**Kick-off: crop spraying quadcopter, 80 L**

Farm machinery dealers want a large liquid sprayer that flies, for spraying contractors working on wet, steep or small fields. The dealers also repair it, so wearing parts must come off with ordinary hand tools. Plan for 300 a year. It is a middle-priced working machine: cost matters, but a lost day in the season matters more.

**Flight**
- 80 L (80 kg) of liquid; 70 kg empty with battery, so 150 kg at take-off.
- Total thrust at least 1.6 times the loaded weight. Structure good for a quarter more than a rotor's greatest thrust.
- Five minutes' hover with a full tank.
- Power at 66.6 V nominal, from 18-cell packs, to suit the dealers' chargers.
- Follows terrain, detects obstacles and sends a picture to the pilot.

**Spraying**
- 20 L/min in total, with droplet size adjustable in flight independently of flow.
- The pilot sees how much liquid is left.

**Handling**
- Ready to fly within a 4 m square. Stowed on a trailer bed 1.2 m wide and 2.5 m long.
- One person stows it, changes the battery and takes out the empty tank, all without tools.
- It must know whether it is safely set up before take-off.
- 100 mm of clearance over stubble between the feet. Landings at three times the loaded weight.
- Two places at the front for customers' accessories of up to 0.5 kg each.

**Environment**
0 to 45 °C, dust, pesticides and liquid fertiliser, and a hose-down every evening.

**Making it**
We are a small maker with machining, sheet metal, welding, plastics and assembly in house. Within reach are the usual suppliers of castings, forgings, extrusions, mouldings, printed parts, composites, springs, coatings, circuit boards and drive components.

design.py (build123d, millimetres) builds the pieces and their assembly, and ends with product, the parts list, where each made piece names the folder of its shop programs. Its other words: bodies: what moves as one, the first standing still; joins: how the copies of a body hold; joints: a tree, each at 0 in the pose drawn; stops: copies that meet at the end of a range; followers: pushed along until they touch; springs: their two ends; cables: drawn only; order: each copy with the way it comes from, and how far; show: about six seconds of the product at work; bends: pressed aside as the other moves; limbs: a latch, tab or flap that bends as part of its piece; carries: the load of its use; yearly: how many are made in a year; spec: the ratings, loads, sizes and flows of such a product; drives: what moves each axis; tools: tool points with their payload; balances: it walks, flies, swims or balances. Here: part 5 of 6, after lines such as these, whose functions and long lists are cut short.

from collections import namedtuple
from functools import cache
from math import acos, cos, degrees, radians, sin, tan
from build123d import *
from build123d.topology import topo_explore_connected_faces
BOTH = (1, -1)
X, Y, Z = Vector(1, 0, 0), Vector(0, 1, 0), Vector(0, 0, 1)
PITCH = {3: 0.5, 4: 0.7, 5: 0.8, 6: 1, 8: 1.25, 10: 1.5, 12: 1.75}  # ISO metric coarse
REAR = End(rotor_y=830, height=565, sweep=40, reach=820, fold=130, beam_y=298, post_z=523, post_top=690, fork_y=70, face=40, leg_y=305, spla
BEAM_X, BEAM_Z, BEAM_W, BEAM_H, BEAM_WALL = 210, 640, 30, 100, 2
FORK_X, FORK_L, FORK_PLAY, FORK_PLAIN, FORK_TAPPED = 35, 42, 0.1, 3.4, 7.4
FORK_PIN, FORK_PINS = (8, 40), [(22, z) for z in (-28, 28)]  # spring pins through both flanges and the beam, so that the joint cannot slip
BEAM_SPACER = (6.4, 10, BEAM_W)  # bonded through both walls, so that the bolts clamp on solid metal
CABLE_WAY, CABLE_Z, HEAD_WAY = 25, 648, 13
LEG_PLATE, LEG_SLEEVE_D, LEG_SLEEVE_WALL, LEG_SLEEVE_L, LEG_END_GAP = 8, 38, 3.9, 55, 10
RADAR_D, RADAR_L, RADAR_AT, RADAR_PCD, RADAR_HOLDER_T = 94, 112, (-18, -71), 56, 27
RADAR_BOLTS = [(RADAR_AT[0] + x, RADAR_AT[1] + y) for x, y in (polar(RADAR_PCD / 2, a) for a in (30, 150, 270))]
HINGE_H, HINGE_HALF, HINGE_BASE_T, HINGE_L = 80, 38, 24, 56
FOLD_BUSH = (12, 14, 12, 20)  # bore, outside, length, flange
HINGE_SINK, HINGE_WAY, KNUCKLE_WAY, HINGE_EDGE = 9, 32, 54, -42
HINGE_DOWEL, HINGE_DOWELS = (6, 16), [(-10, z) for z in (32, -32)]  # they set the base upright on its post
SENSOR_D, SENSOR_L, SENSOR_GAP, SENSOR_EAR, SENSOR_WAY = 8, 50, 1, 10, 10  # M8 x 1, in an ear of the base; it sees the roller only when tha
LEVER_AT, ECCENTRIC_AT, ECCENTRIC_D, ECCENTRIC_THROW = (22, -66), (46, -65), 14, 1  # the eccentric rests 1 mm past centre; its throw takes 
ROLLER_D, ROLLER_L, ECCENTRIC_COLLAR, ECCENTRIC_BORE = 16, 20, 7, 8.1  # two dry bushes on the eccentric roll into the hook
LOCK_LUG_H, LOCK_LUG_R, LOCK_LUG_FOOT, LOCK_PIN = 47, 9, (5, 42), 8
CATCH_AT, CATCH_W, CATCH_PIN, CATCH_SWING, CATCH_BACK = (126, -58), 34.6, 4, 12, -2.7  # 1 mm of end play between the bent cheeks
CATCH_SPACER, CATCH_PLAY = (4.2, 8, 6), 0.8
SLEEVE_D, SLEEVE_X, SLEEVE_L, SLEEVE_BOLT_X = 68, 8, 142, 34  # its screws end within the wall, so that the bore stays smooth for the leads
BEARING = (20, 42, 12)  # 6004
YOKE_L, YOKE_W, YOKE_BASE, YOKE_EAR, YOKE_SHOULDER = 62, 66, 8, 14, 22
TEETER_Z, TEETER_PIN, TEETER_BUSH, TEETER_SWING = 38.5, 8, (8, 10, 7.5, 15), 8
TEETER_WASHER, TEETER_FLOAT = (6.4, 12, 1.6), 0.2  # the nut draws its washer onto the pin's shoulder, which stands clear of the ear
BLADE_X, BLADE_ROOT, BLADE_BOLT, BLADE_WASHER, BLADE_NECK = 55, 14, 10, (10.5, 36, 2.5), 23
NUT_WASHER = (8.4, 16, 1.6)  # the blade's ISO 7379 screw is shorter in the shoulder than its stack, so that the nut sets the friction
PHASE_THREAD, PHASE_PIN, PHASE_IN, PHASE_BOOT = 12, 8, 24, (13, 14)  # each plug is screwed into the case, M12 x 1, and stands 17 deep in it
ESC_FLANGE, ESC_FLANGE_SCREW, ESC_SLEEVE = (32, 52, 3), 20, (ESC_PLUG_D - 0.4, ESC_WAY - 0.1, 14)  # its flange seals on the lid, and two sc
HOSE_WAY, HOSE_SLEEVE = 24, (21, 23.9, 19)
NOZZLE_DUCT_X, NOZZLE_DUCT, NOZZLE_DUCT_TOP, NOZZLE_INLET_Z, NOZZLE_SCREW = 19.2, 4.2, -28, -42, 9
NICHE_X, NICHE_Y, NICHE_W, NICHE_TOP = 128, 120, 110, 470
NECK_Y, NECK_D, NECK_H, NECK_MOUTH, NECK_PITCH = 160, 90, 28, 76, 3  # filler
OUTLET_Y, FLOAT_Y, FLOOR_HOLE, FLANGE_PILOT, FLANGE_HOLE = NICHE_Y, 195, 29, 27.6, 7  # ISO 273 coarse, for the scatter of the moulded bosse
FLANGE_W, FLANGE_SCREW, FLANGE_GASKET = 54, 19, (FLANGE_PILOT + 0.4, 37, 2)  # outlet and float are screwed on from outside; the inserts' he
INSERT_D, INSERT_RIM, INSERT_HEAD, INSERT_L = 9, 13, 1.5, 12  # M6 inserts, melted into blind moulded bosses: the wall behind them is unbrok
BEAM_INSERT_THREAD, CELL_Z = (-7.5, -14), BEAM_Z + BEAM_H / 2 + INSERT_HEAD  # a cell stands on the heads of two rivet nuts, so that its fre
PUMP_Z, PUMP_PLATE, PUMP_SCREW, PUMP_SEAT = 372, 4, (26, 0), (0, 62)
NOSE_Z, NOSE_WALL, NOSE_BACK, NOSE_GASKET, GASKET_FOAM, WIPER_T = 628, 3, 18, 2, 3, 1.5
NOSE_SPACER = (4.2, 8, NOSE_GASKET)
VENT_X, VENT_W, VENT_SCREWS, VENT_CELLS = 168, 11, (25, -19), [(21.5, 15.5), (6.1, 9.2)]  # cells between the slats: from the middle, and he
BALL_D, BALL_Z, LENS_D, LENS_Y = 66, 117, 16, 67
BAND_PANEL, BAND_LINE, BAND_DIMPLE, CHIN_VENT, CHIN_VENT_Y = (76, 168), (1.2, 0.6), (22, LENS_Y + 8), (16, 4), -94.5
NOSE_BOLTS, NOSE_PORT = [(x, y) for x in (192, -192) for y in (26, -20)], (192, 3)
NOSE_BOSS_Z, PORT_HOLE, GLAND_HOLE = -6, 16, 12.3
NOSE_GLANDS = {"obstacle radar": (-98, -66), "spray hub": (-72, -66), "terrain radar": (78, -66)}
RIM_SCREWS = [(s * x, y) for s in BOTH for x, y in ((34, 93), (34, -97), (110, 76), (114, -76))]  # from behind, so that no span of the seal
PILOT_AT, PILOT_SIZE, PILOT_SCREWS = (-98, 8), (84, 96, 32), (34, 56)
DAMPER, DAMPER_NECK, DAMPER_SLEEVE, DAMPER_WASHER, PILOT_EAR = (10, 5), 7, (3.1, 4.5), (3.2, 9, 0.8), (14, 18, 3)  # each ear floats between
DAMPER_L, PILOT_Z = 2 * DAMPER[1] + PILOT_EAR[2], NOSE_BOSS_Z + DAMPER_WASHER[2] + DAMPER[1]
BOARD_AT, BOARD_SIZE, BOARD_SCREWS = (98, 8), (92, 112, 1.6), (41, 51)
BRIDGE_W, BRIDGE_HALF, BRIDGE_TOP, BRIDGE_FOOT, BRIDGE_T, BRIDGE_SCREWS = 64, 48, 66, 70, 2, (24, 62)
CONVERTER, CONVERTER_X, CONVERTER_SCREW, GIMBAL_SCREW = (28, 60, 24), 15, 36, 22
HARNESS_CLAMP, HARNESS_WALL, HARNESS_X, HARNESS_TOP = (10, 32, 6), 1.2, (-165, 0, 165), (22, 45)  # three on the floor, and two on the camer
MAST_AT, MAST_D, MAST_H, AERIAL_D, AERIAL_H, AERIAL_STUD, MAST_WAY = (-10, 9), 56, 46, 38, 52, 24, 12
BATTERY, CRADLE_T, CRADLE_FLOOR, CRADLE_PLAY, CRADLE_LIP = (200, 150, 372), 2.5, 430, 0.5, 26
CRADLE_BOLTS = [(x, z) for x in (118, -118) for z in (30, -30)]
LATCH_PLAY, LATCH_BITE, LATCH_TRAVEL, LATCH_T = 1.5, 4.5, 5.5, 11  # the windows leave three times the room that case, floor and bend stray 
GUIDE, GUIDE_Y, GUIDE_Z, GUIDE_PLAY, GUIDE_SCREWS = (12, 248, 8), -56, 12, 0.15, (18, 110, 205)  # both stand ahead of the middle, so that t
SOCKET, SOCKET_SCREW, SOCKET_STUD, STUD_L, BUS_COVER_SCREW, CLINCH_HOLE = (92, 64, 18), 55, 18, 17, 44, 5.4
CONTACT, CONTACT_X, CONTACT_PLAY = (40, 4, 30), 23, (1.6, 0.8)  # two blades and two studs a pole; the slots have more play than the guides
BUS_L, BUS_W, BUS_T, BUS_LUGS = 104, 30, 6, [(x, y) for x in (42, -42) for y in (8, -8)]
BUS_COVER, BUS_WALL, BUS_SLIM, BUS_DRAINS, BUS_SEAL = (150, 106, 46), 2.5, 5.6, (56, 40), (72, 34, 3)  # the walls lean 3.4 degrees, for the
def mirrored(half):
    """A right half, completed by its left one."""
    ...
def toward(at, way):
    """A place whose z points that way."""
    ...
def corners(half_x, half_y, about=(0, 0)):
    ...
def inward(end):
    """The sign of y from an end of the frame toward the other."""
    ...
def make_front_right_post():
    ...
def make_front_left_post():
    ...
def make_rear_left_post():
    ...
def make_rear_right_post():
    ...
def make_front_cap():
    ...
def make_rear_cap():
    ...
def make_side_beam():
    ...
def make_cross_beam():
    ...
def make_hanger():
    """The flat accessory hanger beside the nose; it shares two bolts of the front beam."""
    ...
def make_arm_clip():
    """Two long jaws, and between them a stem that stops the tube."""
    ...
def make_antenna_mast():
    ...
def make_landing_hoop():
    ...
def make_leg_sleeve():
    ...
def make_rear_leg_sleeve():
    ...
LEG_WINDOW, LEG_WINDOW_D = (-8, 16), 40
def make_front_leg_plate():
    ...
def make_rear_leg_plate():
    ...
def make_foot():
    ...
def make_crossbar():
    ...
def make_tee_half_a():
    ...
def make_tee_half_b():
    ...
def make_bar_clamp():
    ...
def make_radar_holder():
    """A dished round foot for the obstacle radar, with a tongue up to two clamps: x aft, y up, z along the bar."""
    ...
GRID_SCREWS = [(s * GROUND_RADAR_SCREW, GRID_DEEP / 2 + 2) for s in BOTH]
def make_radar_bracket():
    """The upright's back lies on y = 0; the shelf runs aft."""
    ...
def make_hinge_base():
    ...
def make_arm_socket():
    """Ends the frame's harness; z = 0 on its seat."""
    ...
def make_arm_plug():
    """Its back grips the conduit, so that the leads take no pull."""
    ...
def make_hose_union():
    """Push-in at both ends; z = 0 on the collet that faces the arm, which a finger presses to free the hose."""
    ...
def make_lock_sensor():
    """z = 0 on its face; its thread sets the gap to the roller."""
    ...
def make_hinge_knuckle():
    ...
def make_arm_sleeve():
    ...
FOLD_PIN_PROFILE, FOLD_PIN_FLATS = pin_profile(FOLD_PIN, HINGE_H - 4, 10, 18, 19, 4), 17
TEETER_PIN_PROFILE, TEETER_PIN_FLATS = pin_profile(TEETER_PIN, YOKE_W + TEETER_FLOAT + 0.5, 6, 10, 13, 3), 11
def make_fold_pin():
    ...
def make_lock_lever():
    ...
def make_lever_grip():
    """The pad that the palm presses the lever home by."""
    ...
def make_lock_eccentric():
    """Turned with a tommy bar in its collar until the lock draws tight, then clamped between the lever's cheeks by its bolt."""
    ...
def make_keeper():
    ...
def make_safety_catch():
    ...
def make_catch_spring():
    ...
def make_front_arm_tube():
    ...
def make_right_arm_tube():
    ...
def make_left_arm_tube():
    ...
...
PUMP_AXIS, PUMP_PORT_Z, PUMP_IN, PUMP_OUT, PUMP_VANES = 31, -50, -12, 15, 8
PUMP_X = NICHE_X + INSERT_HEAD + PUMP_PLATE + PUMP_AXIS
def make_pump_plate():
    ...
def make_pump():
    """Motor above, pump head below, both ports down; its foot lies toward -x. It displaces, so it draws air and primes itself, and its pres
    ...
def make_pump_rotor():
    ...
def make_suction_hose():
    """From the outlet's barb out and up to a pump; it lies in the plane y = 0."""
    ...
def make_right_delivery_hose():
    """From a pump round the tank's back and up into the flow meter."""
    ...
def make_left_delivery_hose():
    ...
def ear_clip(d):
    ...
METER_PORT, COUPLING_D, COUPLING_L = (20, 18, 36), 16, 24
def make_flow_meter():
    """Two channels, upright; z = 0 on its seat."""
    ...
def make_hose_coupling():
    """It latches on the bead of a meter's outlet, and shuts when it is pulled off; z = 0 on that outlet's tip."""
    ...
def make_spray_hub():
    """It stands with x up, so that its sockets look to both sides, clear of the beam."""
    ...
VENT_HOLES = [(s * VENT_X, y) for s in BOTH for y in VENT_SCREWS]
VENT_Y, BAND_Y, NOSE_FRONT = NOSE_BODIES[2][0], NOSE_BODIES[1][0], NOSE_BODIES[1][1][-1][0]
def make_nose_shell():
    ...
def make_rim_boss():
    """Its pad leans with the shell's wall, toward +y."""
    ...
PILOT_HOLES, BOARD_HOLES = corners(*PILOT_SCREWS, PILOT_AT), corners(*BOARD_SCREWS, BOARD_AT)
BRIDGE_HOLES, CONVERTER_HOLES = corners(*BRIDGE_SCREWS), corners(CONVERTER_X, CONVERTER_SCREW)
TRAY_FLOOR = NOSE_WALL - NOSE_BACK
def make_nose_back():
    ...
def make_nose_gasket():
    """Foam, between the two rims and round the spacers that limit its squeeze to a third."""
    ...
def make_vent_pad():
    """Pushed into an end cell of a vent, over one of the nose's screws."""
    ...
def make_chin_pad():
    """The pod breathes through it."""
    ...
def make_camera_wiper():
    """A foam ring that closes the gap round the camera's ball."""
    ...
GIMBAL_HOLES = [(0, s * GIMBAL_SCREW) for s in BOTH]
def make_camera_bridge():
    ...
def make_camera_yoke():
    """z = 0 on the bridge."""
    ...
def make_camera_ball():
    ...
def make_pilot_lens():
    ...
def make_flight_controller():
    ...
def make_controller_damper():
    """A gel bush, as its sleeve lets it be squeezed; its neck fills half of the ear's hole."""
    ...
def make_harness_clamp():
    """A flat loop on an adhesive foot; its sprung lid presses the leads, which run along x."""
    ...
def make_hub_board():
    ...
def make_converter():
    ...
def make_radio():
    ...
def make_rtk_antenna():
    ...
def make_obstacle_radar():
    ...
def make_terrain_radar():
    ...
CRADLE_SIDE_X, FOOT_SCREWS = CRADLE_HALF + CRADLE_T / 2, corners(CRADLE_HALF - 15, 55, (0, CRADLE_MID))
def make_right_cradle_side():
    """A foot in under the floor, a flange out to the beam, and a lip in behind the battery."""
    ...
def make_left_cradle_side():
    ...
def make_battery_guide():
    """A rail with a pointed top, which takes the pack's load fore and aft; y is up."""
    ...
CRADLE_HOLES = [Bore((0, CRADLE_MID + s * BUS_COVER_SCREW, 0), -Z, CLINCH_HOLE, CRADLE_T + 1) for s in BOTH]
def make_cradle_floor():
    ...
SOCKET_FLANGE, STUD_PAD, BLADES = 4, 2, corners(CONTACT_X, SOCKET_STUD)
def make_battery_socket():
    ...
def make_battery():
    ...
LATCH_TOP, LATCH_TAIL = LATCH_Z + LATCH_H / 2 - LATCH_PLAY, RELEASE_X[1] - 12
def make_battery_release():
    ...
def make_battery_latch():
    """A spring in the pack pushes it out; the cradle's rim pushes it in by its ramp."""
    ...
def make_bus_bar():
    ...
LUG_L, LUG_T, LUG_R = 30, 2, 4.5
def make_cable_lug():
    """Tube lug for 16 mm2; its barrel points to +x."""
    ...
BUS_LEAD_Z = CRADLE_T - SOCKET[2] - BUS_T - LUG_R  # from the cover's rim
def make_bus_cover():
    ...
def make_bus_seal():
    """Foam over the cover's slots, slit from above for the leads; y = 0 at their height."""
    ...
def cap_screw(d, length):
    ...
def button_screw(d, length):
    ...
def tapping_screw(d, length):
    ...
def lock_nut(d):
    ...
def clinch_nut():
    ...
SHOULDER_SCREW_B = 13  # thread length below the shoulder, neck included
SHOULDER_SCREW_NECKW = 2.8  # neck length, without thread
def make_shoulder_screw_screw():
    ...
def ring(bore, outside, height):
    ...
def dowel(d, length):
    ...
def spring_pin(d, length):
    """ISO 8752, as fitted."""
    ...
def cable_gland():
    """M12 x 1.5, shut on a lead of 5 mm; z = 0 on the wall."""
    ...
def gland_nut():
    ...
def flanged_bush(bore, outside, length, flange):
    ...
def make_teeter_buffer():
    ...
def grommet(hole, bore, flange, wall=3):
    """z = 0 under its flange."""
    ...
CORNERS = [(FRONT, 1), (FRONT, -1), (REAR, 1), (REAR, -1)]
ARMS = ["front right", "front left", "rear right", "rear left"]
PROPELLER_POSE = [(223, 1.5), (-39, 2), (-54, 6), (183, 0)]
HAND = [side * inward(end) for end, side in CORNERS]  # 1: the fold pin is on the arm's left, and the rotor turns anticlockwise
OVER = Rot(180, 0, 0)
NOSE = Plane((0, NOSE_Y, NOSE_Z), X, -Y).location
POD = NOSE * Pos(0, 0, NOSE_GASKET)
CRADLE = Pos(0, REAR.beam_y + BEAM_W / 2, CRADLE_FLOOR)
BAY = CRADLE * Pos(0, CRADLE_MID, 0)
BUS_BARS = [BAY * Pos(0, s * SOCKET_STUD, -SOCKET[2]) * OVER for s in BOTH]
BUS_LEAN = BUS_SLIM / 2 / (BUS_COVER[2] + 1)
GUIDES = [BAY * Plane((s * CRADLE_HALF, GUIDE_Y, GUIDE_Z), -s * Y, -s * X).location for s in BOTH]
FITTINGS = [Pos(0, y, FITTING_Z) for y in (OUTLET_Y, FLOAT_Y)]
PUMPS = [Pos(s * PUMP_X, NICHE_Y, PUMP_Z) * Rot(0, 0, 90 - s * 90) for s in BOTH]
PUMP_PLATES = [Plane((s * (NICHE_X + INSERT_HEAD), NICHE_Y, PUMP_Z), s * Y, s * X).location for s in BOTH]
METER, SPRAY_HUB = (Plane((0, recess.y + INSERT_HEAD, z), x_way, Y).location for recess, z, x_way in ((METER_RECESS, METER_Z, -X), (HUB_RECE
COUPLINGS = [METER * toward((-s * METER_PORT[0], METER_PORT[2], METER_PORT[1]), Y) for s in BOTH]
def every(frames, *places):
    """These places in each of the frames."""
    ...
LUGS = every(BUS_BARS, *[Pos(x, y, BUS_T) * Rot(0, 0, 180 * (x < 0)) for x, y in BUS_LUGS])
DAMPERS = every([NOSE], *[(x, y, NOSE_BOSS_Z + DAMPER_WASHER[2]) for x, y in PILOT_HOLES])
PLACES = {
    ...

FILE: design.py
    "Flange gasket": every(FITTINGS, (0, 0, (INSERT_HEAD - FLANGE_GASKET[2]) / 2)),
    "Tank outlet": FITTINGS[:1],
    "Outlet valve": every(FITTINGS[:1], (0, 0, VALVE_Z)),
    "Level float": FITTINGS[1:],
    "Flange screw": [Pos(x, y, FITTING_Z - PUMP_PLATE) * OVER for (x, y, _), _ in FLOOR_SEATS],
    "Pump plate": PUMP_PLATES,
    "Tank fitting screw": [toward(Vector(at) - way * (INSERT_HEAD + PUMP_PLATE), -way) for at, way in PUMP_SEATS + BACK_SEATS],
    "Pump": PUMPS,
    "Pump rotor": PUMPS,
    "Pump screw": every(PUMPS, *[toward((4 - PUMP_AXIS, s * PUMP_SCREW[0], 0), X) for s in BOTH]),
    "Suction hose": [Pos(0, OUTLET_Y, 0) * Rot(0, 0, turn) for turn in (0, 180)],
    "Hose clip": [place for s in BOTH for place in (Plane((s * 29, OUTLET_Y, FITTING_Z - OUTLET_DROP), Y, s * X).location * Rot(0, 0, 90 + s * 90),
                                                         Pos(s * (PUMP_X + PUMP_IN), NICHE_Y, PUMP_Z + PUMP_PORT_Z + 3))],
    "Right delivery hose": [Pos()],
    "Left delivery hose": [Pos()],
    "Delivery clip": [place for s in BOTH for place in (Pos(s * (PUMP_X + PUMP_OUT), NICHE_Y, PUMP_Z + PUMP_PORT_Z + 3), METER * toward((-s * METER_PORT[0], 3 - METER_PORT[2], METER_PORT[1]), Y))],
    "Flow meter": [METER],
    "Hose coupling": COUPLINGS,
    "Spray hub": [SPRAY_HUB],

    "Nose back": [NOSE],
    "Nose back screw": every([NOSE], *[(x, y, TRAY_FLOOR) for x, y in NOSE_BOLTS]),
    "Cable gland": every([NOSE], *[Pos(x, y, -NOSE_BACK) * OVER for x, y in NOSE_GLANDS.values()]),
    "Gland nut": every([NOSE], *[(x, y, TRAY_FLOOR) for x, y in NOSE_GLANDS.values()]),
    "Port grommet": every([NOSE], *[Pos(x, y, TRAY_FLOOR) * OVER for x, y in mirrored([NOSE_PORT])]),
    "Lower damper washer": every([NOSE], *[(x, y, NOSE_BOSS_Z) for x, y in PILOT_HOLES]),
    "Controller damper": every(DAMPERS, Pos(), Pos(0, 0, DAMPER_L) * OVER),
    "Damper sleeve": DAMPERS,
    "Upper damper washer": every(DAMPERS, (0, 0, DAMPER_L)),
    "Flight controller": every([NOSE], (*PILOT_AT, PILOT_Z)),
    "Flight controller screw": every(DAMPERS, (0, 0, DAMPER_L + DAMPER_WASHER[2])),
    "Harness clamp": every([NOSE], *[(x, NOSE_PORT[1], TRAY_FLOOR) for x in HARNESS_X], *[Plane((s * HARNESS_TOP[0], BRIDGE_HALF + BRIDGE_T / 2, HARNESS_TOP[1]), X, Y).location for s in BOTH]),
    "Hub board": every([NOSE], (*BOARD_AT, NOSE_BOSS_Z)),
    "Board screw": every([NOSE], *[(x, y, NOSE_BOSS_Z + BOARD_SIZE[2]) for x, y in BOARD_HOLES], *[(x, y, NOSE_BOSS_Z + 2) for x, y in CONVERTER_HOLES]),
    "Converter": every([NOSE], *[(s * CONVERTER_X, 0, NOSE_BOSS_Z) for s in BOTH]),
    "Camera bridge": [NOSE],
    "Bridge screw": every([NOSE], *[(x, y, NOSE_BOSS_Z + BRIDGE_T) for x, y in BRIDGE_HOLES]),
    "Camera yoke": every([NOSE], (0, 0, BRIDGE_TOP)),
    "Camera ball": every([POD], (0, 0, BALL_Z)),
    "Camera screw": every([NOSE], *[Pos(x, y, BRIDGE_TOP - BRIDGE_T) * OVER for x, y in GIMBAL_HOLES]),
    "Radio": every([NOSE], Plane((0, -BRIDGE_HALF - BRIDGE_T / 2, BRIDGE_TOP / 2), X, -Y).location),
    "Nose gasket": every([NOSE], (0, 0, (NOSE_GASKET - GASKET_FOAM) / 2)),
    "Nose spacer": every([NOSE], *VENT_HOLES, *RIM_SCREWS),
    "Nose rim screw": every([NOSE], *[Pos(x, y, -NOSE_BACK) * OVER for x, y in RIM_SCREWS]),
    "Nose shell": [POD],
    "Rim boss": every([POD], *[Pos(x, y) * Rot(Z=180 * (y < 0)) for x, y in RIM_SCREWS]),
    "Camera wiper": every([POD], (0, 0, NOSE_FRONT - NOSE_WALL - WIPER_T)),
    "Pilot lens": every([POD], (0, LENS_Y, NOSE_FRONT)),
    "Nose shell screw": every([POD], *[(x, y, NOSE_WALL) for x, y in VENT_HOLES]),
    "Vent pad": every([POD], *[(x, y, 36) for x, y in corners(VENT_X, VENT_CELLS[0][0], (0, VENT_Y))]),
    "Chin pad": every([POD], (0, CHIN_VENT_Y, NOSE_FRONT - 8)),

    "Right cradle side": [CRADLE],
    "Left cradle side": [CRADLE],
    "Cradle floor": [CRADLE],
    "Cradle floor insert": every([CRADLE], *[hole.at for hole in CRADLE_HOLES]),
    "Cradle floor screw": every([CRADLE], *[(x, y, 0) for x, y in FOOT_SCREWS]),
    "Cradle floor nut": every([CRADLE], *[Pos(x, y, -2 * CRADLE_T) * OVER for x, y in FOOT_SCREWS]),
    "Battery guide": GUIDES,
    "Battery guide screw": every(GUIDES, *[Pos(0, z, -CRADLE_T) * OVER for z in GUIDE_SCREWS]),
    "Cradle bolt": [toward((x, REAR.beam_y + BEAM_W / 2 - BEAM_WALL, BEAM_Z + z), -Y) for x, z in CRADLE_BOLTS],
    "Cradle nut": [toward((x, REAR.beam_y + BEAM_W / 2 + CRADLE_T, BEAM_Z + z), Y) for x, z in CRADLE_BOLTS],
    "Battery socket": [BAY],
    "Socket screw": every([BAY], *[(s * SOCKET_SCREW, 0, SOCKET_FLANGE) for s in BOTH]),
    "Socket nut": every([BAY], *[Pos(s * SOCKET_SCREW, 0, -CRADLE_T) * OVER for s in BOTH]),
    "Bus bar": BUS_BARS,
    "Bus nut": every(BUS_BARS, *[(s * CONTACT_X, 0, BUS_T) for s in BOTH]),
    "Cable lug": LUGS,
    "Lug screw": every(LUGS, (0, 0, LUG_T)),
    "Bus cover": every([BAY], (0, 0, -CRADLE_T)),
    "Bus seal": every([BAY], *[Plane((s * (BUS_COVER[0] / 2 + (BUS_LEAD_Z - 1) * BUS_LEAN), 0, BUS_LEAD_Z - CRADLE_T), s * Y, (s, 0, -BUS_LEAN)).location for s in BOTH]),
    "Bus cover screw": every([BAY], *[Pos(0, s * BUS_COVER_SCREW, -CRADLE_T - BUS_WALL) * OVER for s in BOTH]),
    "Battery": [BAY],
    "Battery release": [BAY],
    "Battery latch": [BAY * Rot(0, 0, turn) for turn in (0, 180)],
}


def stand(piece, name):
    """The copies of a piece, each in its place."""
    return [at * piece for at in PLACES[name]]


if __name__ == "__main__":
    assembly = Compound(children=[
        *stand(make_front_right_post(), "Front right post"),  # Front right post
        *stand(make_front_left_post(), "Front left post"),  # Front left post
        *stand(make_rear_right_post(), "Rear right post"),  # Rear right post
        *stand(make_rear_left_post(), "Rear left post"),  # Rear left post
        *stand(make_side_beam(), "Side beam"),  # Side beam
        *stand(make_cross_beam(), "Cross beam"),  # Cross beam
        *stand(ring(*BEAM_SPACER), "Beam spacer"),  # Beam spacer
        *stand(button_screw(6, 40), "Beam bolt"),  # Beam bolt
        *stand(spring_pin(*FORK_PIN), "Beam pin"),  # Beam pin
        *stand(make_beam_insert(), "Beam insert"),  # Beam insert
        *stand(grommet(CABLE_WAY, 22, 28), "Cable bush"),  # Cable bush
        *stand(make_hanger(), "Hanger"),  # Hanger
        *stand(button_screw(6, 45), "Hanger bolt"),  # Hanger bolt
        *stand(button_screw(4, 5), "Hanger tip screw"),  # Hanger tip screw
        *stand(make_front_cap(), "Front cap"),  # Front cap
        *stand(make_rear_cap(), "Rear cap"),  # Rear cap
        *stand(button_screw(6, 10), "Cap screw"),  # Cap screw
        *stand(grommet(MAST_WAY, 8, 17), "Mast grommet"),  # Mast grommet
        *stand(make_antenna_mast(), "Antenna mast"),  # Antenna mast
        *stand(cap_screw(4, 12), "Mast screw"),  # Mast screw
        *stand(make_rtk_antenna(), "RTK antenna"),  # RTK antenna
        *stand(make_arm_clip(), "Arm clip"),  # Arm clip
        *stand(tapping_screw(4.8, 19), "Clip screw"),  # Clip screw
        *stand(make_landing_hoop(), "Landing hoop"),  # Landing hoop
        *stand(make_leg_sleeve(), "Leg sleeve"),  # Leg sleeve
        *stand(make_rear_leg_sleeve(), "Rear leg sleeve"),  # Rear leg sleeve
        *stand(make_front_leg_plate(), "Front leg plate"),  # Front leg plate
        *stand(make_rear_leg_plate(), "Rear leg plate"),  # Rear leg plate
        *stand(cap_screw(6, 20), "Leg screw"),  # Leg screw
        *stand(grommet(LEG_WINDOW_D, 34, 45, LEG_PLATE), "Leg grommet"),  # Leg grommet
        *stand(make_foot(), "Foot"),  # Foot
        *stand(make_crossbar(), "Crossbar"),  # Crossbar
        *stand(make_tee_half_a(), "Tee half A"),  # Tee half A
        *stand(make_tee_half_b(), "Tee half B"),  # Tee half B
        *stand(button_screw(5, 45), "Tee bolt"),  # Tee bolt
        *stand(lock_nut(5), "Tee nut"),  # Tee nut
        *stand(make_bar_clamp(), "Bar clamp"),  # Bar clamp
        *stand(cap_screw(4, 18), "Bar clamp screw"),  # Bar clamp screw
        *stand(make_radar_holder(), "Radar holder"),  # Radar holder
        *stand(button_screw(4, 16), "Radar holder screw"),  # Radar holder screw
        *stand(make_obstacle_radar(), "Obstacle radar"),  # Obstacle radar
        *stand(cap_screw(4, 12), "Obstacle radar screw"),  # Obstacle radar screw
        *stand(make_radar_bracket(), "Radar bracket"),  # Radar bracket
        *stand(button_screw(4, 12), "Radar bracket screw"),  # Radar bracket screw
        *stand(make_terrain_radar(), "Terrain radar"),  # Terrain radar
        *stand(button_screw(4, 10), "Terrain radar screw"),  # Terrain radar screw
        *stand(dowel(*HINGE_DOWEL), "Hinge dowel"),  # Hinge dowel
        *stand(ring(3, SENSOR_WAY - 0.1, FORK_TAPPED), "Sensor lead sleeve"),  # Sensor lead sleeve
        *stand(make_hinge_base(), "Hinge base"),  # Hinge base
        *stand(cap_screw(8, 25), "Hinge base screw"),  # Hinge base screw
        *stand(flanged_bush(*FOLD_BUSH), "Fold bush"),  # Fold bush
        *stand(make_lock_sensor(), "Lock sensor"),  # Lock sensor
        *stand(make_hose_union(), "Hose union"),  # Hose union
        *stand(make_arm_socket(), "Arm socket"),  # Arm socket
        *stand(button_screw(3, 8), "Arm socket screw"),  # Arm socket screw
        *stand(make_arm_plug(), "Arm plug"),  # Arm plug
        *stand(make_hinge_knuckle(), "Hinge knuckle"),  # Hinge knuckle
        *stand(ring(KNUCKLE_WAY - 3, KNUCKLE_WAY - 0.1, SLEEVE_X), "Knuckle liner"),  # Knuckle liner
        *stand(make_fold_pin(), "Fold pin"),  # Fold pin
        *stand(lock_nut(10), "Fold nut"),  # Fold nut
        *stand(make_arm_sleeve(), "Arm sleeve"),  # Arm sleeve
        *stand(make_front_arm_tube(), "Front arm tube"),  # Front arm tube
        *stand(make_right_arm_tube(), "Right arm tube"),  # Right arm tube
        *stand(make_left_arm_tube(), "Left arm tube"),  # Left arm tube
        *stand(cap_screw(6, 12), "Sleeve bolt"),  # Sleeve bolt
        *stand(make_keeper(), "Keeper"),  # Keeper
        *stand(cap_screw(6, 18), "Keeper bolt"),  # Keeper bolt
        *stand(dowel(LOCK_PIN, 12), "Lever pin"),  # Lever pin
        *stand(make_lock_lever(), "Lock lever"),  # Lock lever
        *stand(make_lock_eccentric(), "Lock eccentric"),  # Lock eccentric
        *stand(ring(ECCENTRIC_D, ROLLER_D, ROLLER_L), "Lock roller"),  # Lock roller
        *stand(button_screw(8, 65), "Eccentric bolt"),  # Eccentric bolt
        *stand(lock_nut(8), "Eccentric nut"),  # Eccentric nut
        *stand(make_safety_catch(), "Safety catch"),  # Safety catch
        *stand(dowel(CATCH_PIN, 55), "Catch pin"),  # Catch pin
        *stand(ring(*CATCH_SPACER), "Catch spacer"),  # Catch spacer
        *stand(make_catch_spring(), "Catch spring"),  # Catch spring
        *stand(button_screw(3, 6), "Spring seat screw"),  # Spring seat screw
        *stand(make_lever_grip(), "Lever grip"),  # Lever grip
        *stand(button_screw(3, 5), "Lever grip screw"),  # Lever grip screw
        *stand(make_controller_clamp(), "Controller clamp"),  # Controller clamp
        *stand(cap_screw(4, 18), "Controller clamp screw"),  # Controller clamp screw
        *stand(ring(*ESC_SLEEVE), "Controller sleeve"),  # Controller sleeve
        *stand(make_controller_plug(), "Controller plug"),  # Controller plug
        *stand(button_screw(4, 8), "Controller plug screw"),  # Controller plug screw
        *stand(make_controller_lid(), "Controller lid"),  # Controller lid
        *stand(clinch_nut(), "Controller lid insert"),  # Controller lid insert
        *stand(make_controller_gasket(), "Controller gasket"),  # Controller gasket
        *stand(make_controller_case(), "Controller case"),  # Controller case
        *stand(make_controller_board(), "Controller board"),  # Controller board
        *stand(button_screw(3, 6), "Controller board screw"),  # Controller board screw
        *stand(make_controller_lamp(), "Controller lamp"),  # Controller lamp
        *stand(cap_screw(4, 40), "Controller screw"),  # Controller screw
        *stand(make_phase_plug(), "Phase plug"),  # Phase plug
        *stand(make_phase_boot(), "Phase boot"),  # Phase boot
        *stand(make_motor_mount(), "Motor mount"),  # Motor mount
        *stand(cap_screw(6, 85), "Mount key bolt"),  # Mount key bolt
        *stand(lock_nut(6), "Mount key nut"),  # Mount key nut
        *stand(cap_screw(6, 20), "Mount pinch screw"),  # Mount pinch screw
        *stand(make_motor_cover(), "Motor cover"),  # Motor cover
        *stand(button_screw(4, 10), "Motor cover screw"),  # Motor cover screw
        *stand(make_motor_base(), "Motor base"),  # Motor base
        *stand(cap_screw(6, 16), "Motor screw"),  # Motor screw
        *stand(make_stator(), "Stator"),  # Stator
        *stand(ring(27.6, *BEARING[1:]), "Bearing outer ring"),  # Bearing outer ring
        *stand(ring(BEARING[0], 27, BEARING[2]), "Bearing inner ring"),  # Bearing inner ring
        *stand(make_outer_spacer(), "Outer spacer"),  # Outer spacer
        *stand(make_inner_spacer(), "Inner spacer"),  # Inner spacer
        *stand(make_motor_shaft(), "Motor shaft"),  # Motor shaft
        *stand(ring(8.4, 24, 2), "Shaft washer"),  # Shaft washer
        *stand(button_screw(8, 16), "Shaft screw"),  # Shaft screw
        *stand(make_rotor_cap(), "Rotor cap"),  # Rotor cap
        *stand(make_rotor_ring(), "Rotor ring"),  # Rotor ring
        *stand(make_magnet_set(), "Magnet set"),  # Magnet set
        *stand(make_hub_yoke(), "Hub yoke"),  # Hub yoke
        *stand(cap_screw(6, 20), "Yoke screw"),  # Yoke screw
        *stand(make_teeter_buffer(), "Teeter buffer"),  # Teeter buffer
        *stand(make_teeter_pin(), "Teeter pin"),  # Teeter pin
        *stand(ring(*TEETER_WASHER), "Teeter washer"),  # Teeter washer
        *stand(lock_nut(6), "Teeter nut"),  # Teeter nut
        *stand(make_teeter_block(), "Teeter block"),  # Teeter block
        *stand(flanged_bush(*TEETER_BUSH), "Teeter bush"),  # Teeter bush
        *stand(make_lower_hub_plate(), "Lower hub plate"),  # Lower hub plate
        *stand(make_upper_hub_plate(), "Upper hub plate"),  # Upper hub plate
        *stand(button_screw(5, 30), "Hub screw"),  # Hub screw
        *stand(ring(*BLADE_WASHER), "Lower blade washer"),  # Lower blade washer
        *stand(ring(*BLADE_WASHER), "Upper blade washer"),  # Upper blade washer
        *stand(make_shoulder_screw_screw(), "Blade bolt"),  # Blade bolt
        *stand(ring(*NUT_WASHER), "Blade nut washer"),  # Blade nut washer
        *stand(lock_nut(8), "Blade nut"),  # Blade nut
        *stand(make_anticlockwise_blade(), "Anticlockwise blade"),  # Anticlockwise blade

        *stand(make_clockwise_blade(), "Clockwise blade"),  # Clockwise blade
        *stand(ring(*HOSE_SLEEVE), "Hose sleeve"),  # Hose sleeve
        *stand(make_y_holder_half(), "Y holder half"),  # Y holder half
        *stand(cap_screw(4, 70), "Y holder bolt"),  # Y holder bolt
        *stand(lock_nut(4), "Y holder nut"),  # Y holder nut
        *stand(tapping_screw(3.5, 16), "Y holder screw"),  # Y holder screw
        *stand(make_check_valve(), "Check valve"),  # Check valve
        *stand(make_nozzle_shell(), "Nozzle shell"),  # Nozzle shell
        *stand(make_feed_ring(), "Feed ring"),  # Feed ring
        *stand(make_jacket_lid(), "Jacket lid"),  # Jacket lid
        *stand(make_jacket_ring(), "Lid O-ring"),  # Lid O-ring
        *stand(make_jacket_ring(), "Floor O-ring"),  # Floor O-ring
        *stand(make_nozzle_elbow(), "Nozzle elbow"),  # Nozzle elbow
        *stand(make_disc_motor(), "Disc motor"),  # Disc motor
        *stand(make_disc_motor_rotor(), "Disc motor rotor"),  # Disc motor rotor
        *stand(button_screw(3, 6), "Disc motor screw"),  # Disc motor screw
        *stand(make_spray_disc(), "Spray disc"),  # Spray disc
        *stand(button_screw(3, 8), "Disc screw"),  # Disc screw
        *stand(make_whip_antenna(), "Whip antenna"),  # Whip antenna
        *stand(make_tank(), "Tank"),  # Tank
        *stand(make_filler_neck(), "Filler neck"),  # Filler neck
        *stand(make_tank_insert(), "Tank insert"),  # Tank insert
        *stand(make_load_cell(), "Load cell"),  # Load cell
        *stand(button_screw(6, 45), "Load cell screw"),  # Load cell screw
        *stand(make_tank_rail(), "Tank rail"),  # Tank rail
        *stand(make_tank_pin(), "Tank pin"),  # Tank pin
        *stand(button_screw(6, 12), "Tank screw"),  # Tank screw
        *stand(make_tank_handle(), "Tank handle"),  # Tank handle
        *stand(cap_screw(6, 16), "Handle screw"),  # Handle screw
        *stand(make_strainer(), "Strainer"),  # Strainer
        *stand(make_cap_gasket(), "Cap gasket"),  # Cap gasket
        *stand(make_tank_cap(), "Tank cap"),  # Tank cap
        *stand(make_cap_vent(), "Cap vent"),  # Cap vent
        *stand(make_flange_gasket(), "Flange gasket"),  # Flange gasket
        *stand(make_tank_outlet(), "Tank outlet"),  # Tank outlet
        *stand(make_outlet_valve(), "Outlet valve"),  # Outlet valve
        *stand(make_level_float(), "Level float"),  # Level float
        *stand(button_screw(6, 12), "Flange screw"),  # Flange screw
        *stand(make_pump_plate(), "Pump plate"),  # Pump plate
        *stand(button_screw(6, 12), "Tank fitting screw"),  # Tank fitting screw
        *stand(make_pump(), "Pump"),  # Pump
        *stand(make_pump_rotor(), "Pump rotor"),  # Pump rotor
        *stand(button_screw(4, 8), "Pump screw"),  # Pump screw
        *stand(make_suction_hose(), "Suction hose"),  # Suction hose
        *stand(ear_clip(HOSE_D), "Hose clip"),  # Hose clip
        *stand(make_right_delivery_hose(), "Right delivery hose"),  # Right delivery hose
        *stand(make_left_delivery_hose(), "Left delivery hose"),  # Left delivery hose
        *stand(ear_clip(DELIVERY_D), "Delivery clip"),  # Delivery clip
        *stand(make_flow_meter(), "Flow meter"),  # Flow meter
        *stand(make_hose_coupling(), "Hose coupling"),  # Hose coupling
        *stand(make_spray_hub(), "Spray hub"),  # Spray hub
        *stand(make_nose_back(), "Nose back"),  # Nose back
        *stand(button_screw(5, 8), "Nose back screw"),  # Nose back screw
        *stand(cable_gland(), "Cable gland"),  # Cable gland
        *stand(gland_nut(), "Gland nut"),  # Gland nut
        *stand(grommet(PORT_HOLE, 14, 20, NOSE_WALL + FORK_TAPPED), "Port grommet"),  # Port grommet
        *stand(make_controller_damper(), "Controller damper"),  # Controller damper
        *stand(ring(*DAMPER_SLEEVE, DAMPER_L), "Damper sleeve"),  # Damper sleeve
        *stand(ring(*DAMPER_WASHER), "Lower damper washer"),  # Lower damper washer
        *stand(ring(*DAMPER_WASHER), "Upper damper washer"),  # Upper damper washer
        *stand(make_harness_clamp(), "Harness clamp"),  # Harness clamp
        *stand(make_flight_controller(), "Flight controller"),  # Flight controller
        *stand(tapping_screw(2.9, 22), "Flight controller screw"),  # Flight controller screw
        *stand(make_hub_board(), "Hub board"),  # Hub board
        *stand(tapping_screw(2.9, 9.5), "Board screw"),  # Board screw
        *stand(make_converter(), "Converter"),  # Converter
        *stand(make_camera_bridge(), "Camera bridge"),  # Camera bridge
        *stand(tapping_screw(2.9, 9.5), "Bridge screw"),  # Bridge screw
        *stand(make_camera_yoke(), "Camera yoke"),  # Camera yoke
        *stand(make_camera_ball(), "Camera ball"),  # Camera ball
        *stand(button_screw(4, 8), "Camera screw"),  # Camera screw
        *stand(make_radio(), "Radio"),  # Radio
        *stand(make_nose_gasket(), "Nose gasket"),  # Nose gasket
        *stand(ring(*NOSE_SPACER), "Nose spacer"),  # Nose spacer
        *stand(make_nose_shell(), "Nose shell"),  # Nose shell
        *stand(make_rim_boss(), "Rim boss"),  # Rim boss
        *stand(make_camera_wiper(), "Camera wiper"),  # Camera wiper
        *stand(make_pilot_lens(), "Pilot lens"),  # Pilot lens
        *stand(tapping_screw(3.5, 16), "Nose shell screw"),  # Nose shell screw
        *stand(tapping_screw(3.5, 32), "Nose rim screw"),  # Nose rim screw
        *stand(make_vent_pad(), "Vent pad"),  # Vent pad
        *stand(make_chin_pad(), "Chin pad"),  # Chin pad
        *stand(make_right_cradle_side(), "Right cradle side"),  # Right cradle side
        *stand(make_left_cradle_side(), "Left cradle side"),  # Left cradle side
        *stand(make_cradle_floor(), "Cradle floor"),  # Cradle floor
        *stand(clinch_nut(), "Cradle floor insert"),  # Cradle floor insert
        *stand(button_screw(4, 12), "Cradle floor screw"),  # Cradle floor screw
        *stand(lock_nut(4), "Cradle floor nut"),  # Cradle floor nut
        *stand(make_battery_guide(), "Battery guide"),  # Battery guide
        *stand(tapping_screw(3.5, 9.5), "Battery guide screw"),  # Battery guide screw
        *stand(button_screw(6, 12), "Cradle bolt"),  # Cradle bolt
        *stand(lock_nut(6), "Cradle nut"),  # Cradle nut
        *stand(make_battery_socket(), "Battery socket"),  # Battery socket
        *stand(button_screw(4, 12), "Socket screw"),  # Socket screw
        *stand(lock_nut(4), "Socket nut"),  # Socket nut
        *stand(make_bus_bar(), "Bus bar"),  # Bus bar
        *stand(lock_nut(8), "Bus nut"),  # Bus nut
        *stand(make_cable_lug(), "Cable lug"),  # Cable lug
        *stand(button_screw(6, 8), "Lug screw"),  # Lug screw
        *stand(make_bus_cover(), "Bus cover"),  # Bus cover
        *stand(make_bus_seal(), "Bus seal"),  # Bus seal
        *stand(button_screw(4, 8), "Bus cover screw"),  # Bus cover screw
        *stand(make_battery(), "Battery"),  # Battery
        *stand(make_battery_release(), "Battery release"),  # Battery release
        *stand(make_battery_latch(), "Battery latch"),  # Battery latch
    ])

# ---------------------------------------------------------------- the product
BLACK, ANODISED, GREY, SLATE = "#1c1d1f plastic", "black anodised", "#868987 plastic", "#59616a plastic"
ALLOY, PROFILE, SHEET, HARD_ALLOY, STAINLESS = "aluminium 6061-T6", "aluminium 6063-T6", "aluminium 5052-H32", "aluminium 7075-T6", "stainless steel 303"
MADE = [
    (ALLOY, ANODISED, ["Front right post", "Front left post", "Rear right post", "Rear left post", "Bar clamp", "Radar holder", "Hinge base", "Hinge knuckle", "Arm sleeve", "Safety catch",
                       "Controller clamp", "Controller case", "Motor mount", "Motor base", "Rotor cap"]),
    (PROFILE, ANODISED, ["Side beam", "Cross beam", "Crossbar", "Tank rail"]),
    (ALLOY, "#202124 paint", ["Landing hoop", "Leg sleeve", "Rear leg sleeve", "Front leg plate", "Rear leg plate"]),
    (SHEET, ANODISED, ["Front cap", "Rear cap", "Hanger", "Radar bracket", "Lock lever", "Controller lid", "Pump plate", "Camera bridge",
                       "Right cradle side", "Left cradle side", "Cradle floor", "Lever grip"]),
    (HARD_ALLOY, ANODISED, ["Hub yoke", "Teeter block", "Lower hub plate", "Upper hub plate"]),
    (ALLOY, "aluminium", ["Inner spacer", "Outer spacer"]),
    (STAINLESS, "stainless steel", ["Keeper"]),
    ("alloy steel 42CrMo4", "nickel", ["Fold pin", "Teeter pin", "Lock eccentric"]),
    ("alloy steel 42CrMo4", "zinc steel", ["Motor shaft"]),
    ("mild steel S235", "#26272a paint", ["Rotor ring"]),
    ("stainless spring steel 301", "stainless steel", ["Catch spring"]),
    ("copper", "tin", ["Bus bar"]),
    ("acetal (POM)", BLACK, ["Antenna mast", "Arm clip", "Battery guide"]),
    ("PA6-GF30", BLACK, ["Tee half A", "Tee half B", "Y holder half"]),
    ("PP", BLACK, ["Nozzle shell", "Feed ring", "Spray disc", "Tank cap"]),
    ("PC-ABS V0", BLACK, ["Bus cover"]),
    ("ASA", SLATE, ["Motor cover"]),
    ("ASA", GREY, ["Nose shell", "Nose back"]),
    ("HDPE", "#c8cccd plastic", ["Tank", "Filler neck"]),
    ("rubber EPDM", "black rubber", ["Foot", "Cap gasket", "Flange gasket"]),
    ("foam", "black rubber", ["Nose gasket", "Vent pad", "Chin pad", "Camera wiper", "Controller gasket", "Bus seal"]),
    ("FR4", "green plastic", ["Hub board"]),
    ("PP", BLACK, ["Jacket lid"]),
    ("ASA", GREY, ["Rim boss"]),
]
# Screws without a self-locking nut take medium threadlocker where they go into metal; the outer rings of the motor bearings take retaining compound.
STANDARD = {
    "ISO7380 M6x40": ["Beam bolt"],
    "ISO7380 M6x45 A2": ["Hanger bolt", "Load cell screw"],
    "ISO7380 M4x5 A2": ["Hanger tip screw"],
    "ISO7380 M6x10": ["Cap screw"],
    "ISO7380 M6x8": ["Lug screw"],
    "ISO4762 M4x12": ["Mast screw", "Obstacle radar screw"],
    "TAPPING 4.8x19": ["Clip screw"],
    "ISO4762 M6x16 A2": ["Motor screw", "Handle screw"],
    "ISO7380 M5x45 A2": ["Tee bolt"],
    "ISO7040 M5": ["Tee nut"],
    "ISO4762 M4x70": ["Y holder bolt"],
    "ISO4762 M4x18": ["Bar clamp screw", "Controller clamp screw"],
    "ISO7380 M4x16": ["Radar holder screw"],
    "ISO7380 M4x12": ["Radar bracket screw", "Cradle floor screw", "Socket screw"],
    "ISO10511 M4": ["Cradle floor nut", "Socket nut", "Y holder nut"],
    "ISO7380 M6x12": ["Cradle bolt"],
    "ISO7380 M4x8": ["Camera screw", "Bus cover screw"],
    "ISO7380 M4x8 A2": ["Pump screw", "Controller plug screw"],
    "ISO4762 M8x25": ["Hinge base screw"],
    "ISO7040 M10": ["Fold nut"],
    "ISO2338 6x16": ["Hinge dowel"],
    "ISO7089 M6": ["Teeter washer"],
    "ISO4762 M6x12 A2": ["Sleeve bolt"],
    "ISO4762 M6x18 A2": ["Keeper bolt"],
    "ISO4762 M6x85 A2": ["Mount key bolt"],
    "ISO10511 M6x1 A2": ["Mount key nut", "Teeter nut", "Cradle nut"],
    "ISO7380 M8x65": ["Eccentric bolt"],
    "ISO7380 M3x6": ["Spring seat screw", "Controller board screw"],
    "ISO7380 M3x5 A2": ["Lever grip screw"],
    "ISO7380 M3x6 A2": ["Disc motor screw"],
    "ISO7380 M3x8 A2": ["Disc screw", "Arm socket screw"],
    "ISO4762 M4x40 A2": ["Controller screw"],
    "ISO4762 M6x20": ["Leg screw", "Mount pinch screw", "Yoke screw"],
    "ISO7380 M4x10 A2": ["Motor cover screw", "Terrain radar screw"],
    "ISO7380 M8x16": ["Shaft screw"],
    "ISO7380 M5x30": ["Hub screw"],
    "ISO7089 M8": ["Blade nut washer"],
    "TAPPING 3.5x16": ["Y holder screw", "Nose shell screw"],
    "TAPPING 3.5x32": ["Nose rim screw"],
    "TAPPING 3.5x9.5": ["Battery guide screw"],
    "GLAND M12": ["Cable gland"],
    "ISO7380 M6x12 A2": ["Tank fitting screw", "Tank screw", "Flange screw"],
    "ISO7380 M5x8": ["Nose back screw"],
    "TAPPING 2.9x22": ["Flight controller screw"],
    "TAPPING 2.9x9.5": ["Board screw", "Bridge screw"],
    "ISO7040 M8": ["Bus nut", "Blade nut", "Eccentric nut"],
    "CLINCH M4": ["Cradle floor insert", "Controller lid insert"],
}


def thread(male, d, start, end, pitch=None):
    return {"male": male, "d": d, "pitch": pitch or PITCH[d], "from": list(start), "to": list(end)}


def unit(name, material, finish, grams, *threads):
    return {"bought": name, "material": material, "finish": finish, "grams": grams, **({"threads": list(threads)} if threads else {})}


MOTOR_SET = "frameless outrunner motor set 149 x 25, 36 slots, 42 poles, 40 KV, 75 V 200 A"
DISC_MOTOR_NAME = "liquid-cooled brushless spray disc motor with driver, 18S 250 W, PWM speed input, still without a pulse, IP68"
PUMP_NAME = "brushless motor with driver and self-priming flexible impeller pump head, 75 V 160 W, 12 L/min at 3 bar"
OUTLET_NAME = "flanged ball valve 14 mm with 50 mesh filter bowl and two 15 mm barbs"
BATTERY_NAME = "lithium smart pack 18S 66.6 V 40 Ah 20 C with protection, thermistors, slow 500 A fuse, power switch, release bar and two sprung latches with a switch behind each"
ARM_CONNECTOR = "keyed latching connector pair, 2 x 150 A (250 A for 30 s), 6 signal pins and a coax, conduit grip, IP67"
PHASE_CONNECTOR = "screw-locked bullet connector 8 mm, 200 A (300 A for 30 s), with sealing nut M12 x 1, IP67"
CAMERA_NAME, CARBON = "gimbal servo motor with 1080p ball camera, 12 V 5 W, CAN and Ethernet", "#222325 plastic"
BOUGHT = {
    "Front arm tube": unit("carbon fibre tube 60 x 56 x 926, drilled", "carbon fibre", CARBON, 520),
    "Right arm tube": unit("carbon fibre tube 60 x 56 x 846, drilled, right", "carbon fibre", CARBON, 475),
    "Left arm tube": unit("carbon fibre tube 60 x 56 x 846, drilled, left", "carbon fibre", CARBON, 475),
    "Beam spacer": unit("aluminium round spacer M6 x 30, plain, outside 10", "aluminium", "aluminium", 3.8),
    "Beam pin": unit("slotted spring pin 8 x 40, heavy, ISO 8752", "stainless spring steel", "stainless steel", 9.2),
    "Beam insert": unit("blind rivet nut M6, flat head, sheet 0.5-3", "stainless steel", "stainless steel", 4.5, thread(False, 6, *[(0, 0, z) for z in BEAM_INSERT_THREAD])),
    **{f"{hand} blade": unit(f"folding propeller blade 63 x 24, {hand.lower()}, foam-cored, steel-bushed root 14 thick for a 10 mm bolt, in balanced pairs", "carbon fibre", "#1b1b1b plastic", 360)
       for hand in ("Anticlockwise", "Clockwise")},
    "Lever pin": unit("grooved pin 8 x 12, half length, ISO 8745", "stainless steel", "stainless steel", 4.6),
    "Catch pin": unit("grooved pin 4 x 55, centre grooved, ISO 8742", "stainless steel", "stainless steel", 5.4),
    "Blade bolt": unit("shoulder screw 10 x 30, M8, ISO 7379, 12.9", "alloy steel 12.9", "blackened steel", 32.7,
                       thread(True, 8, (0, 0, -SHOULDER_SCREW_NECKW), (0, 0, -SHOULDER_SCREW_B))),
    "Fold bush": unit("flanged composite bush 12 x 14 x 12, flange 20", "mild steel strip with sintered bronze and PTFE lining", "tin-plated steel", 4.9),
    "Teeter bush": unit("flanged composite bush 8 x 10 x 7.5, flange 15", "mild steel strip with sintered bronze and PTFE lining", "tin-plated steel", 2.3),
    "Lock roller": unit("wrapped composite bush 14 x 16 x 20", "mild steel strip with sintered bronze and PTFE lining", "tin-plated steel", 6.5),
    "Lock sensor": unit("inductive proximity sensor M8 x 1 x 50, 2 mm, 12 V 10 mA, potted", "stainless steel", "stainless steel", 12, thread(True, SENSOR_D, (0, 0, 0), (0, 0, -SENSOR_L), 1)),
    "Hose union": unit("push-in union cartridge for 10 mm hose, body 15, 10 bar, FKM seals", "PP", BLACK, 6),
    "Arm socket": unit(ARM_CONNECTOR, "PA6-GF30 V0", BLACK, 38),
    "Arm plug": unit(ARM_CONNECTOR, "PA6-GF30 V0", BLACK, 34),
    "Controller plug": unit("keyed right-angle plug with sealing screw flange, 2 x 150 A (250 A for 30 s), 6 signal pins and a 10 A branch with two of them, IP67", "PA6-GF30 V0", BLACK, 52),
    "Phase plug": unit(PHASE_CONNECTOR, "brass", "gold", 11),
    "Phase boot": unit(PHASE_CONNECTOR, "PA6-GF30 V0", BLACK, 2, thread(True, PHASE_THREAD, (0, 0, 0), (0, 0, -5), 1)),
    "Stator": unit(MOTOR_SET, "copper on silicon steel", "copper", 1500),
    "Magnet set": unit(MOTOR_SET, "neodymium", "nickel", 280),
    "Bearing outer ring": {"bought": "BEARING 6004"},
    "Bearing inner ring": {"bought": "BEARING 6004"},
    "Shaft washer": unit("large washer ISO7093 M8, 24 x 2", "steel", "zinc steel", 6),
    "Lower blade washer": unit("polymer friction washer 10.5 x 36 x 2.5", "PA6", BLACK, 2.7),
    "Upper blade washer": unit("polymer friction washer 10.5 x 36 x 2.5", "PA6", BLACK, 2.7),
    "Catch spacer": unit("nylon spacer 4.2 x 8 x 6", "PA6", BLACK, 0.2),
    "Nose spacer": unit("nylon spacer 4.2 x 8 x 2", "PA6", BLACK, 0.1),
    "Knuckle liner": unit("nylon sleeve 51 x 54 x 8, edges rounded", "PA6", BLACK, 2.3),
    "Sensor lead sleeve": unit("rubber sleeve 3 x 10 x 7.4", "rubber", "black rubber", 0.7),
    "Controller sleeve": unit("rubber sleeve 23.6 x 28 x 14", "rubber", "black rubber", 3),
    "Hose sleeve": unit("rubber sleeve 21 x 24 x 19", "rubber", "black rubber", 2.5),
    "Teeter buffer": unit("push-in rubber bumper 12 mm", "rubber", "black rubber", 1.6),
    "Controller board": unit("field-oriented speed controller board, 18S, 120 A continuous, 200 A peak, PWM and telemetry, fused 10 A branch, coated", "FR4", "green plastic", 245),
    "Controller lamp": unit("LED status lamp 12 V 1 W", "PC", "#b8babc plastic", 4),
    "Check valve": unit("diaphragm check valve with two outlets, 0.15 bar", "PP", BLACK, 14),
    "Nozzle elbow": unit("barbed elbow 6 mm", "PP", BLACK, 1.5),
    **{name: unit("O-ring 27.5 x 2, FKM", "rubber FKM", "black rubber", 0.5) for name in ("Lid O-ring", "Floor O-ring")},
    "Disc motor": unit(DISC_MOTOR_NAME, "stainless steel", "stainless steel", 140, *[thread(False, 3, (0, s * NOZZLE_SCREW, 0), (0, s * NOZZLE_SCREW, 5)) for s in BOTH]),
    "Disc motor rotor": unit(DISC_MOTOR_NAME, "stainless steel", "stainless steel", 60, thread(False, 3, (0, 0, DISC_TIP), (0, 0, DISC_TIP + 8))),
    "Whip antenna": unit("push-in rubber whip antenna 2.4 GHz, with foot", "rubber", "black rubber", 21),
    "RTK antenna": unit("helical RTK antenna, 5 V", "ASA", "#2c2f33 plastic", 45, thread(True, 12, (0, 0, 0), (0, 0, -AERIAL_STUD))),
    "Obstacle radar": unit("rotating obstacle radar, 12 V 12 W, CAN, IP67", "ASA", "#4c535b plastic", 520,
                           *[thread(False, 4, (x - RADAR_AT[0], y - RADAR_AT[1], 0), (x - RADAR_AT[0], y - RADAR_AT[1], 9)) for x, y in RADAR_BOLTS]),
    "Terrain radar": unit("terrain radar, 12 V 2 W, CAN, IP67", "ASA", BLACK, 80, *[thread(False, 4, (x, 0, 0), (x, 0, -8)) for x, _ in GRID_SCREWS]),
    "Tank insert": unit("headed heat-set insert M6 x 12 for polyolefins, barbed and knurled", "stainless steel", "stainless steel", 5, thread(False, 6, (0, 0, INSERT_HEAD), (0, 0, -INSERT_L))),
    "Load cell": unit("sealed beam load cell 100 kg with load pad, 5 V", "aluminium", "aluminium", 125),
    "Tank pin": unit("ball lock pin 6 x 25, round handle, 16 kN double shear", "stainless steel 304", "stainless steel", 14),
    "Tank handle": unit("bridge handle 196 mm, slotted holes", "PA6", "#2c2f33 plastic", 110),
    "Strainer": unit("filler strainer basket 76 mm", "PP", "white plastic", 45),
    "Cap vent": {**unit("push-in rubber breather valve 12 mm", "rubber EPDM", "black rubber", 2), "flexible": True},
    "Tank outlet": unit(OUTLET_NAME, "PP-GF30", BLACK, 80),
    "Outlet valve": unit(OUTLET_NAME, "PP-GF30", BLACK, 10),
    "Level float": unit("flanged float level switch, fitted from outside, 12 V", "PP-GF30", "white plastic", 30),
    "Pump": unit(PUMP_NAME, "PP-GF30", BLACK, 480),
    "Pump rotor": unit(PUMP_NAME, "stainless steel with FKM vanes", "grey plastic", 120),
    "Suction hose": {**unit("spiral suction hose 15 x 20, chemical resistant", "TPU", "#d8d6cf plastic", 35), "tube": HOSE_D, "flexible": True},
    "Hose clip": unit("ear clip 20 mm", "stainless steel", "stainless steel", 4),
    **{f"{side} delivery hose": {**unit("braided pressure hose 10 x 14, 10 bar, chemical resistant", "TPU", "#d8d6cf plastic", 38), "tube": DELIVERY_D, "flexible": True} for side in ("Right", "Left")},
    "Delivery clip": unit("ear clip 14 mm", "stainless steel", "stainless steel", 3),
    "Flow meter": unit("two-channel electromagnetic flow meter, 12 V 1 W", "PP", BLACK, 210),
    "Hose coupling": unit("quick coupling with shut-off and 7.5 mm barb, 8 bar, FKM seals", "PP", BLACK, 8),
    "Spray hub": unit("sealed cable hub for pumps and tank sensors, eight screw-locked plugs, 100 V 10 A, with fuse", "PA6", BLACK, 160),
    "Gland nut": unit("locknut M12 x 1.5 for a cable gland", "PA6", BLACK, 1, thread(False, 12, (0, 0, 0), (0, 0, 5), 1.5)),
    "Cable bush": {**unit("rubber grommet for a 25 mm hole, 25 x 22, 3 mm panel", "rubber", "black rubber", 1.2), "flexible": True},
    "Mast grommet": {**unit("rubber grommet 12 x 8 for 3 mm sheet", "rubber", "black rubber", 0.8), "flexible": True},
    "Leg grommet": {**unit("rubber grommet for a 40 mm hole, 40 x 34, 8 mm panel", "rubber", "black rubber", 7), "flexible": True},
    "Port grommet": {**unit("long rubber grommet for a 16 mm hole, 16 x 14, 10.4 mm panel", "rubber", "black rubber", 1.2), "flexible": True},
    "Controller damper": unit("silicone gel damper bush 10 x 5.5, neck 7 x 1.5, 80 g a pair", "silicone", "black rubber", 0.4),
    "Damper sleeve": unit("spacer sleeve 3.1 x 4.5 x 13", "stainless steel", "stainless steel", 0.9),
    **{f"{side} damper washer": unit("large washer ISO7093 M3, 9 x 0.8", "steel", "zinc steel", 0.4) for side in ("Lower", "Upper")},
    "Harness clamp": unit("self-adhesive flat cable clamp 32 mm, foam-lined", "PA6", BLACK, 2),
    "Flight controller": unit("flight controller with IMU, compass and RTK receiver, 8 PWM outputs, two diode-joined supply inputs, screw-locked plugs, 12 V 8 W, IP67", "aluminium", "grey anodised", 320),
    "Converter": unit("DC converter 30 to 100 V in, 12 V 5 A out, potted, with fuse", "aluminium", "aluminium", 85),
    "Radio": unit("radio link 2.4 GHz with two video inputs, 12 V 6 W", "aluminium", ANODISED, 70),
    "Camera yoke": unit(CAMERA_NAME, "PC", BLACK, 70, *[thread(False, 4, (x, y, 0), (x, y, 8)) for x, y in GIMBAL_HOLES]),
    "Camera ball": unit(CAMERA_NAME, "PC", "#101012 plastic", 120),
    "Pilot lens": unit("fixed pilot camera, 5 V 1 W, supply and video in one lead", "PC", "#101012 plastic", 12),
    "Battery socket": unit("four-blade socket for an 18S pack, 600 A, 1000 A for 30 s, with three separately fused outlets: 10 A, 3 A and 3 A", "PA6-GF30 V0", BLACK, 460,
                           *[thread(True, 8, (x, y, -SOCKET[2]), (x, y, -SOCKET[2] - STUD_L)) for x, y in BLADES]),
    "Cable lug": unit("tube lug 16 mm2, M6", "copper", "tin", 7),
    "Battery": unit(BATTERY_NAME, "PC-ABS V0", "#55595e plastic", 16930),
    "Battery release": unit(BATTERY_NAME, "PA6-GF30", BLACK, 40),
    "Battery latch": unit(BATTERY_NAME, "PA6-GF30", BLACK, 15),
}
OWN_THREADS = {
    "Fold pin": [thread(True, 10, (0, 0, FOLD_PIN_PROFILE[0][1]), (0, 0, 2 - HINGE_H))],
    "Teeter pin": [thread(True, 6, (0, 0, TEETER_PIN_PROFILE[0][1]), (0, 0, -YOKE_W - TEETER_FLOAT - 1.5))],
    "Filler neck": [thread(True, NECK_D, (0, 0, NECK_FLANGE + CAP_RUN_OUT), (0, 0, NECK_H), NECK_PITCH)],
    "Tank cap": [thread(False, NECK_D, (0, 0, -CAP_SKIRT), (0, 0, -CAP_RUN_OUT), NECK_PITCH)],
}
PIECES = {name: {"folder": name.lower().replace(" ", "_"), "material": material, "finish": finish, **({"threads": OWN_THREADS[name]} if name in OWN_THREADS else {})}
          for material, finish, names in MADE for name in names}
PIECES |= BOUGHT | {name: {"bought": size, **({"finish": "stainless steel"} if size.endswith("A2") else {})} for size, names in STANDARD.items() for name in names}


def of(name, k=0, among=1):
    """The names of a piece's copies: all of them, or the k-th share of so many."""
    each = len(PLACES[name]) // among
    return [f"{name}-{k * each + n + 1}" for n in range(each)]


def place_of(copy):
    name, _, number = copy.rpartition("-")
    return PLACES[name][int(number) - 1]


def spot(frame, *point):
    return [round(v, 3) for v in (frame * Pos(*point)).position]


def way(frame, direction):
    return [round(v, 6) for v in (frame * Pos(direction)).position - frame.position]


def arm(k, *names):
    return [copy for name in names for copy in of(name, k, 4)]


def rear(k, *names):
    return [copy for name in names for copy in of(name, k - 2, 2)] if k > 1 else []


TUBES = [*of("Front arm tube"), *of("Right arm tube"), *of("Left arm tube")]
POSTS = [f"{name.capitalize()} post-1" for name in ARMS]
DELIVERY_HOSES = of("Right delivery hose") + of("Left delivery hose")
LEG_SLEEVES = of("Leg sleeve") + of("Rear leg sleeve")
LEG_PLATES = of("Front leg plate") + of("Rear leg plate")
BLADE_PAIRS = [of("Anticlockwise blade" if hand > 0 else "Clockwise blade", k // 2, 2) for k, hand in enumerate(HAND)]


# ---------------------------------------------------------------- bodies and joints
ARM_PIECES = ["Hinge knuckle", "Knuckle liner", "Fold pin", "Fold nut", "Arm sleeve", "Sleeve bolt", "Keeper", "Keeper bolt", "Lever pin", "Controller clamp",
              "Controller clamp screw", "Controller sleeve", "Controller plug", "Controller plug screw", "Controller lid", "Controller lid insert", "Controller gasket", "Controller case",
              "Controller board", "Controller board screw", "Controller lamp", "Controller screw", "Phase plug", "Phase boot", "Motor mount", "Mount key bolt", "Mount key nut", "Mount pinch screw",
              "Motor cover", "Motor cover screw", "Motor base", "Motor screw", "Stator", "Bearing outer ring", "Outer spacer"]
SPRAY_PIECES = ["Hose sleeve", "Y holder half", "Y holder screw", "Y holder bolt", "Y holder nut", "Check valve", "Nozzle shell", "Feed ring", "Jacket lid", "Lid O-ring", "Floor O-ring",
                "Nozzle elbow", "Disc motor", "Disc motor screw", "Whip antenna"]
LEVER_PIECES = ["Lock lever", "Lock eccentric", "Lock roller", "Eccentric bolt", "Eccentric nut", "Spring seat screw", "Catch spring", "Lever grip", "Lever grip screw"]
ROTOR_PIECES = ["Motor shaft", "Bearing inner ring", "Inner spacer", "Shaft washer", "Shaft screw", "Rotor cap", "Rotor ring", "Magnet set", "Hub yoke", "Yoke screw", "Teeter buffer",
                "Teeter pin", "Teeter washer", "Teeter nut"]
HUB_PIECES = ["Teeter block", "Teeter bush", "Lower hub plate", "Upper hub plate", "Hub screw", "Lower blade washer", "Upper blade washer", "Blade bolt", "Blade nut washer", "Blade nut"]
BLADE_FOLD, CAMERA_TILT = 90, [-35, 55]
SIDES = ["right", "left"]


def hinge(name, on, frame, at, axis, **more):
    return {"name": name, "type": "hinge", "on": on, "moves": name, "at": spot(frame, *at), "axis": way(frame, axis), **more}


def slide(name, frame, axis):
    """A part of the pack's latch."""
    return {"name": name, "type": "slide", "on": "frame", "moves": name, "at": spot(frame, 0, 0, LATCH_TOP), "axis": way(frame, axis), "range": [0, LATCH_TRAVEL]}


def stop(joint, at, *between):
    return {"joint": joint, "at": at, "between": list(between)}


def parked(k, turns=0):
    """The hub level and across its arm."""
    (end, side), (heading, rise) = CORNERS[k], PROPELLER_POSE[k]
    return {f"{ARMS[k]} rotor": HAND[k] * (180 - side * (90 - end.sweep) - heading) % 360 + 360 * turns, f"{ARMS[k]} hub": -rise}


def blades_folded(k):
    """Front blades lie back along their arm, rear ones point away from it."""
    return {f"{ARMS[k]} blade {n}": s * inward(CORNERS[k][0]) * (BLADE_FOLD - 2) for n, s in zip((1, 2), BOTH)}
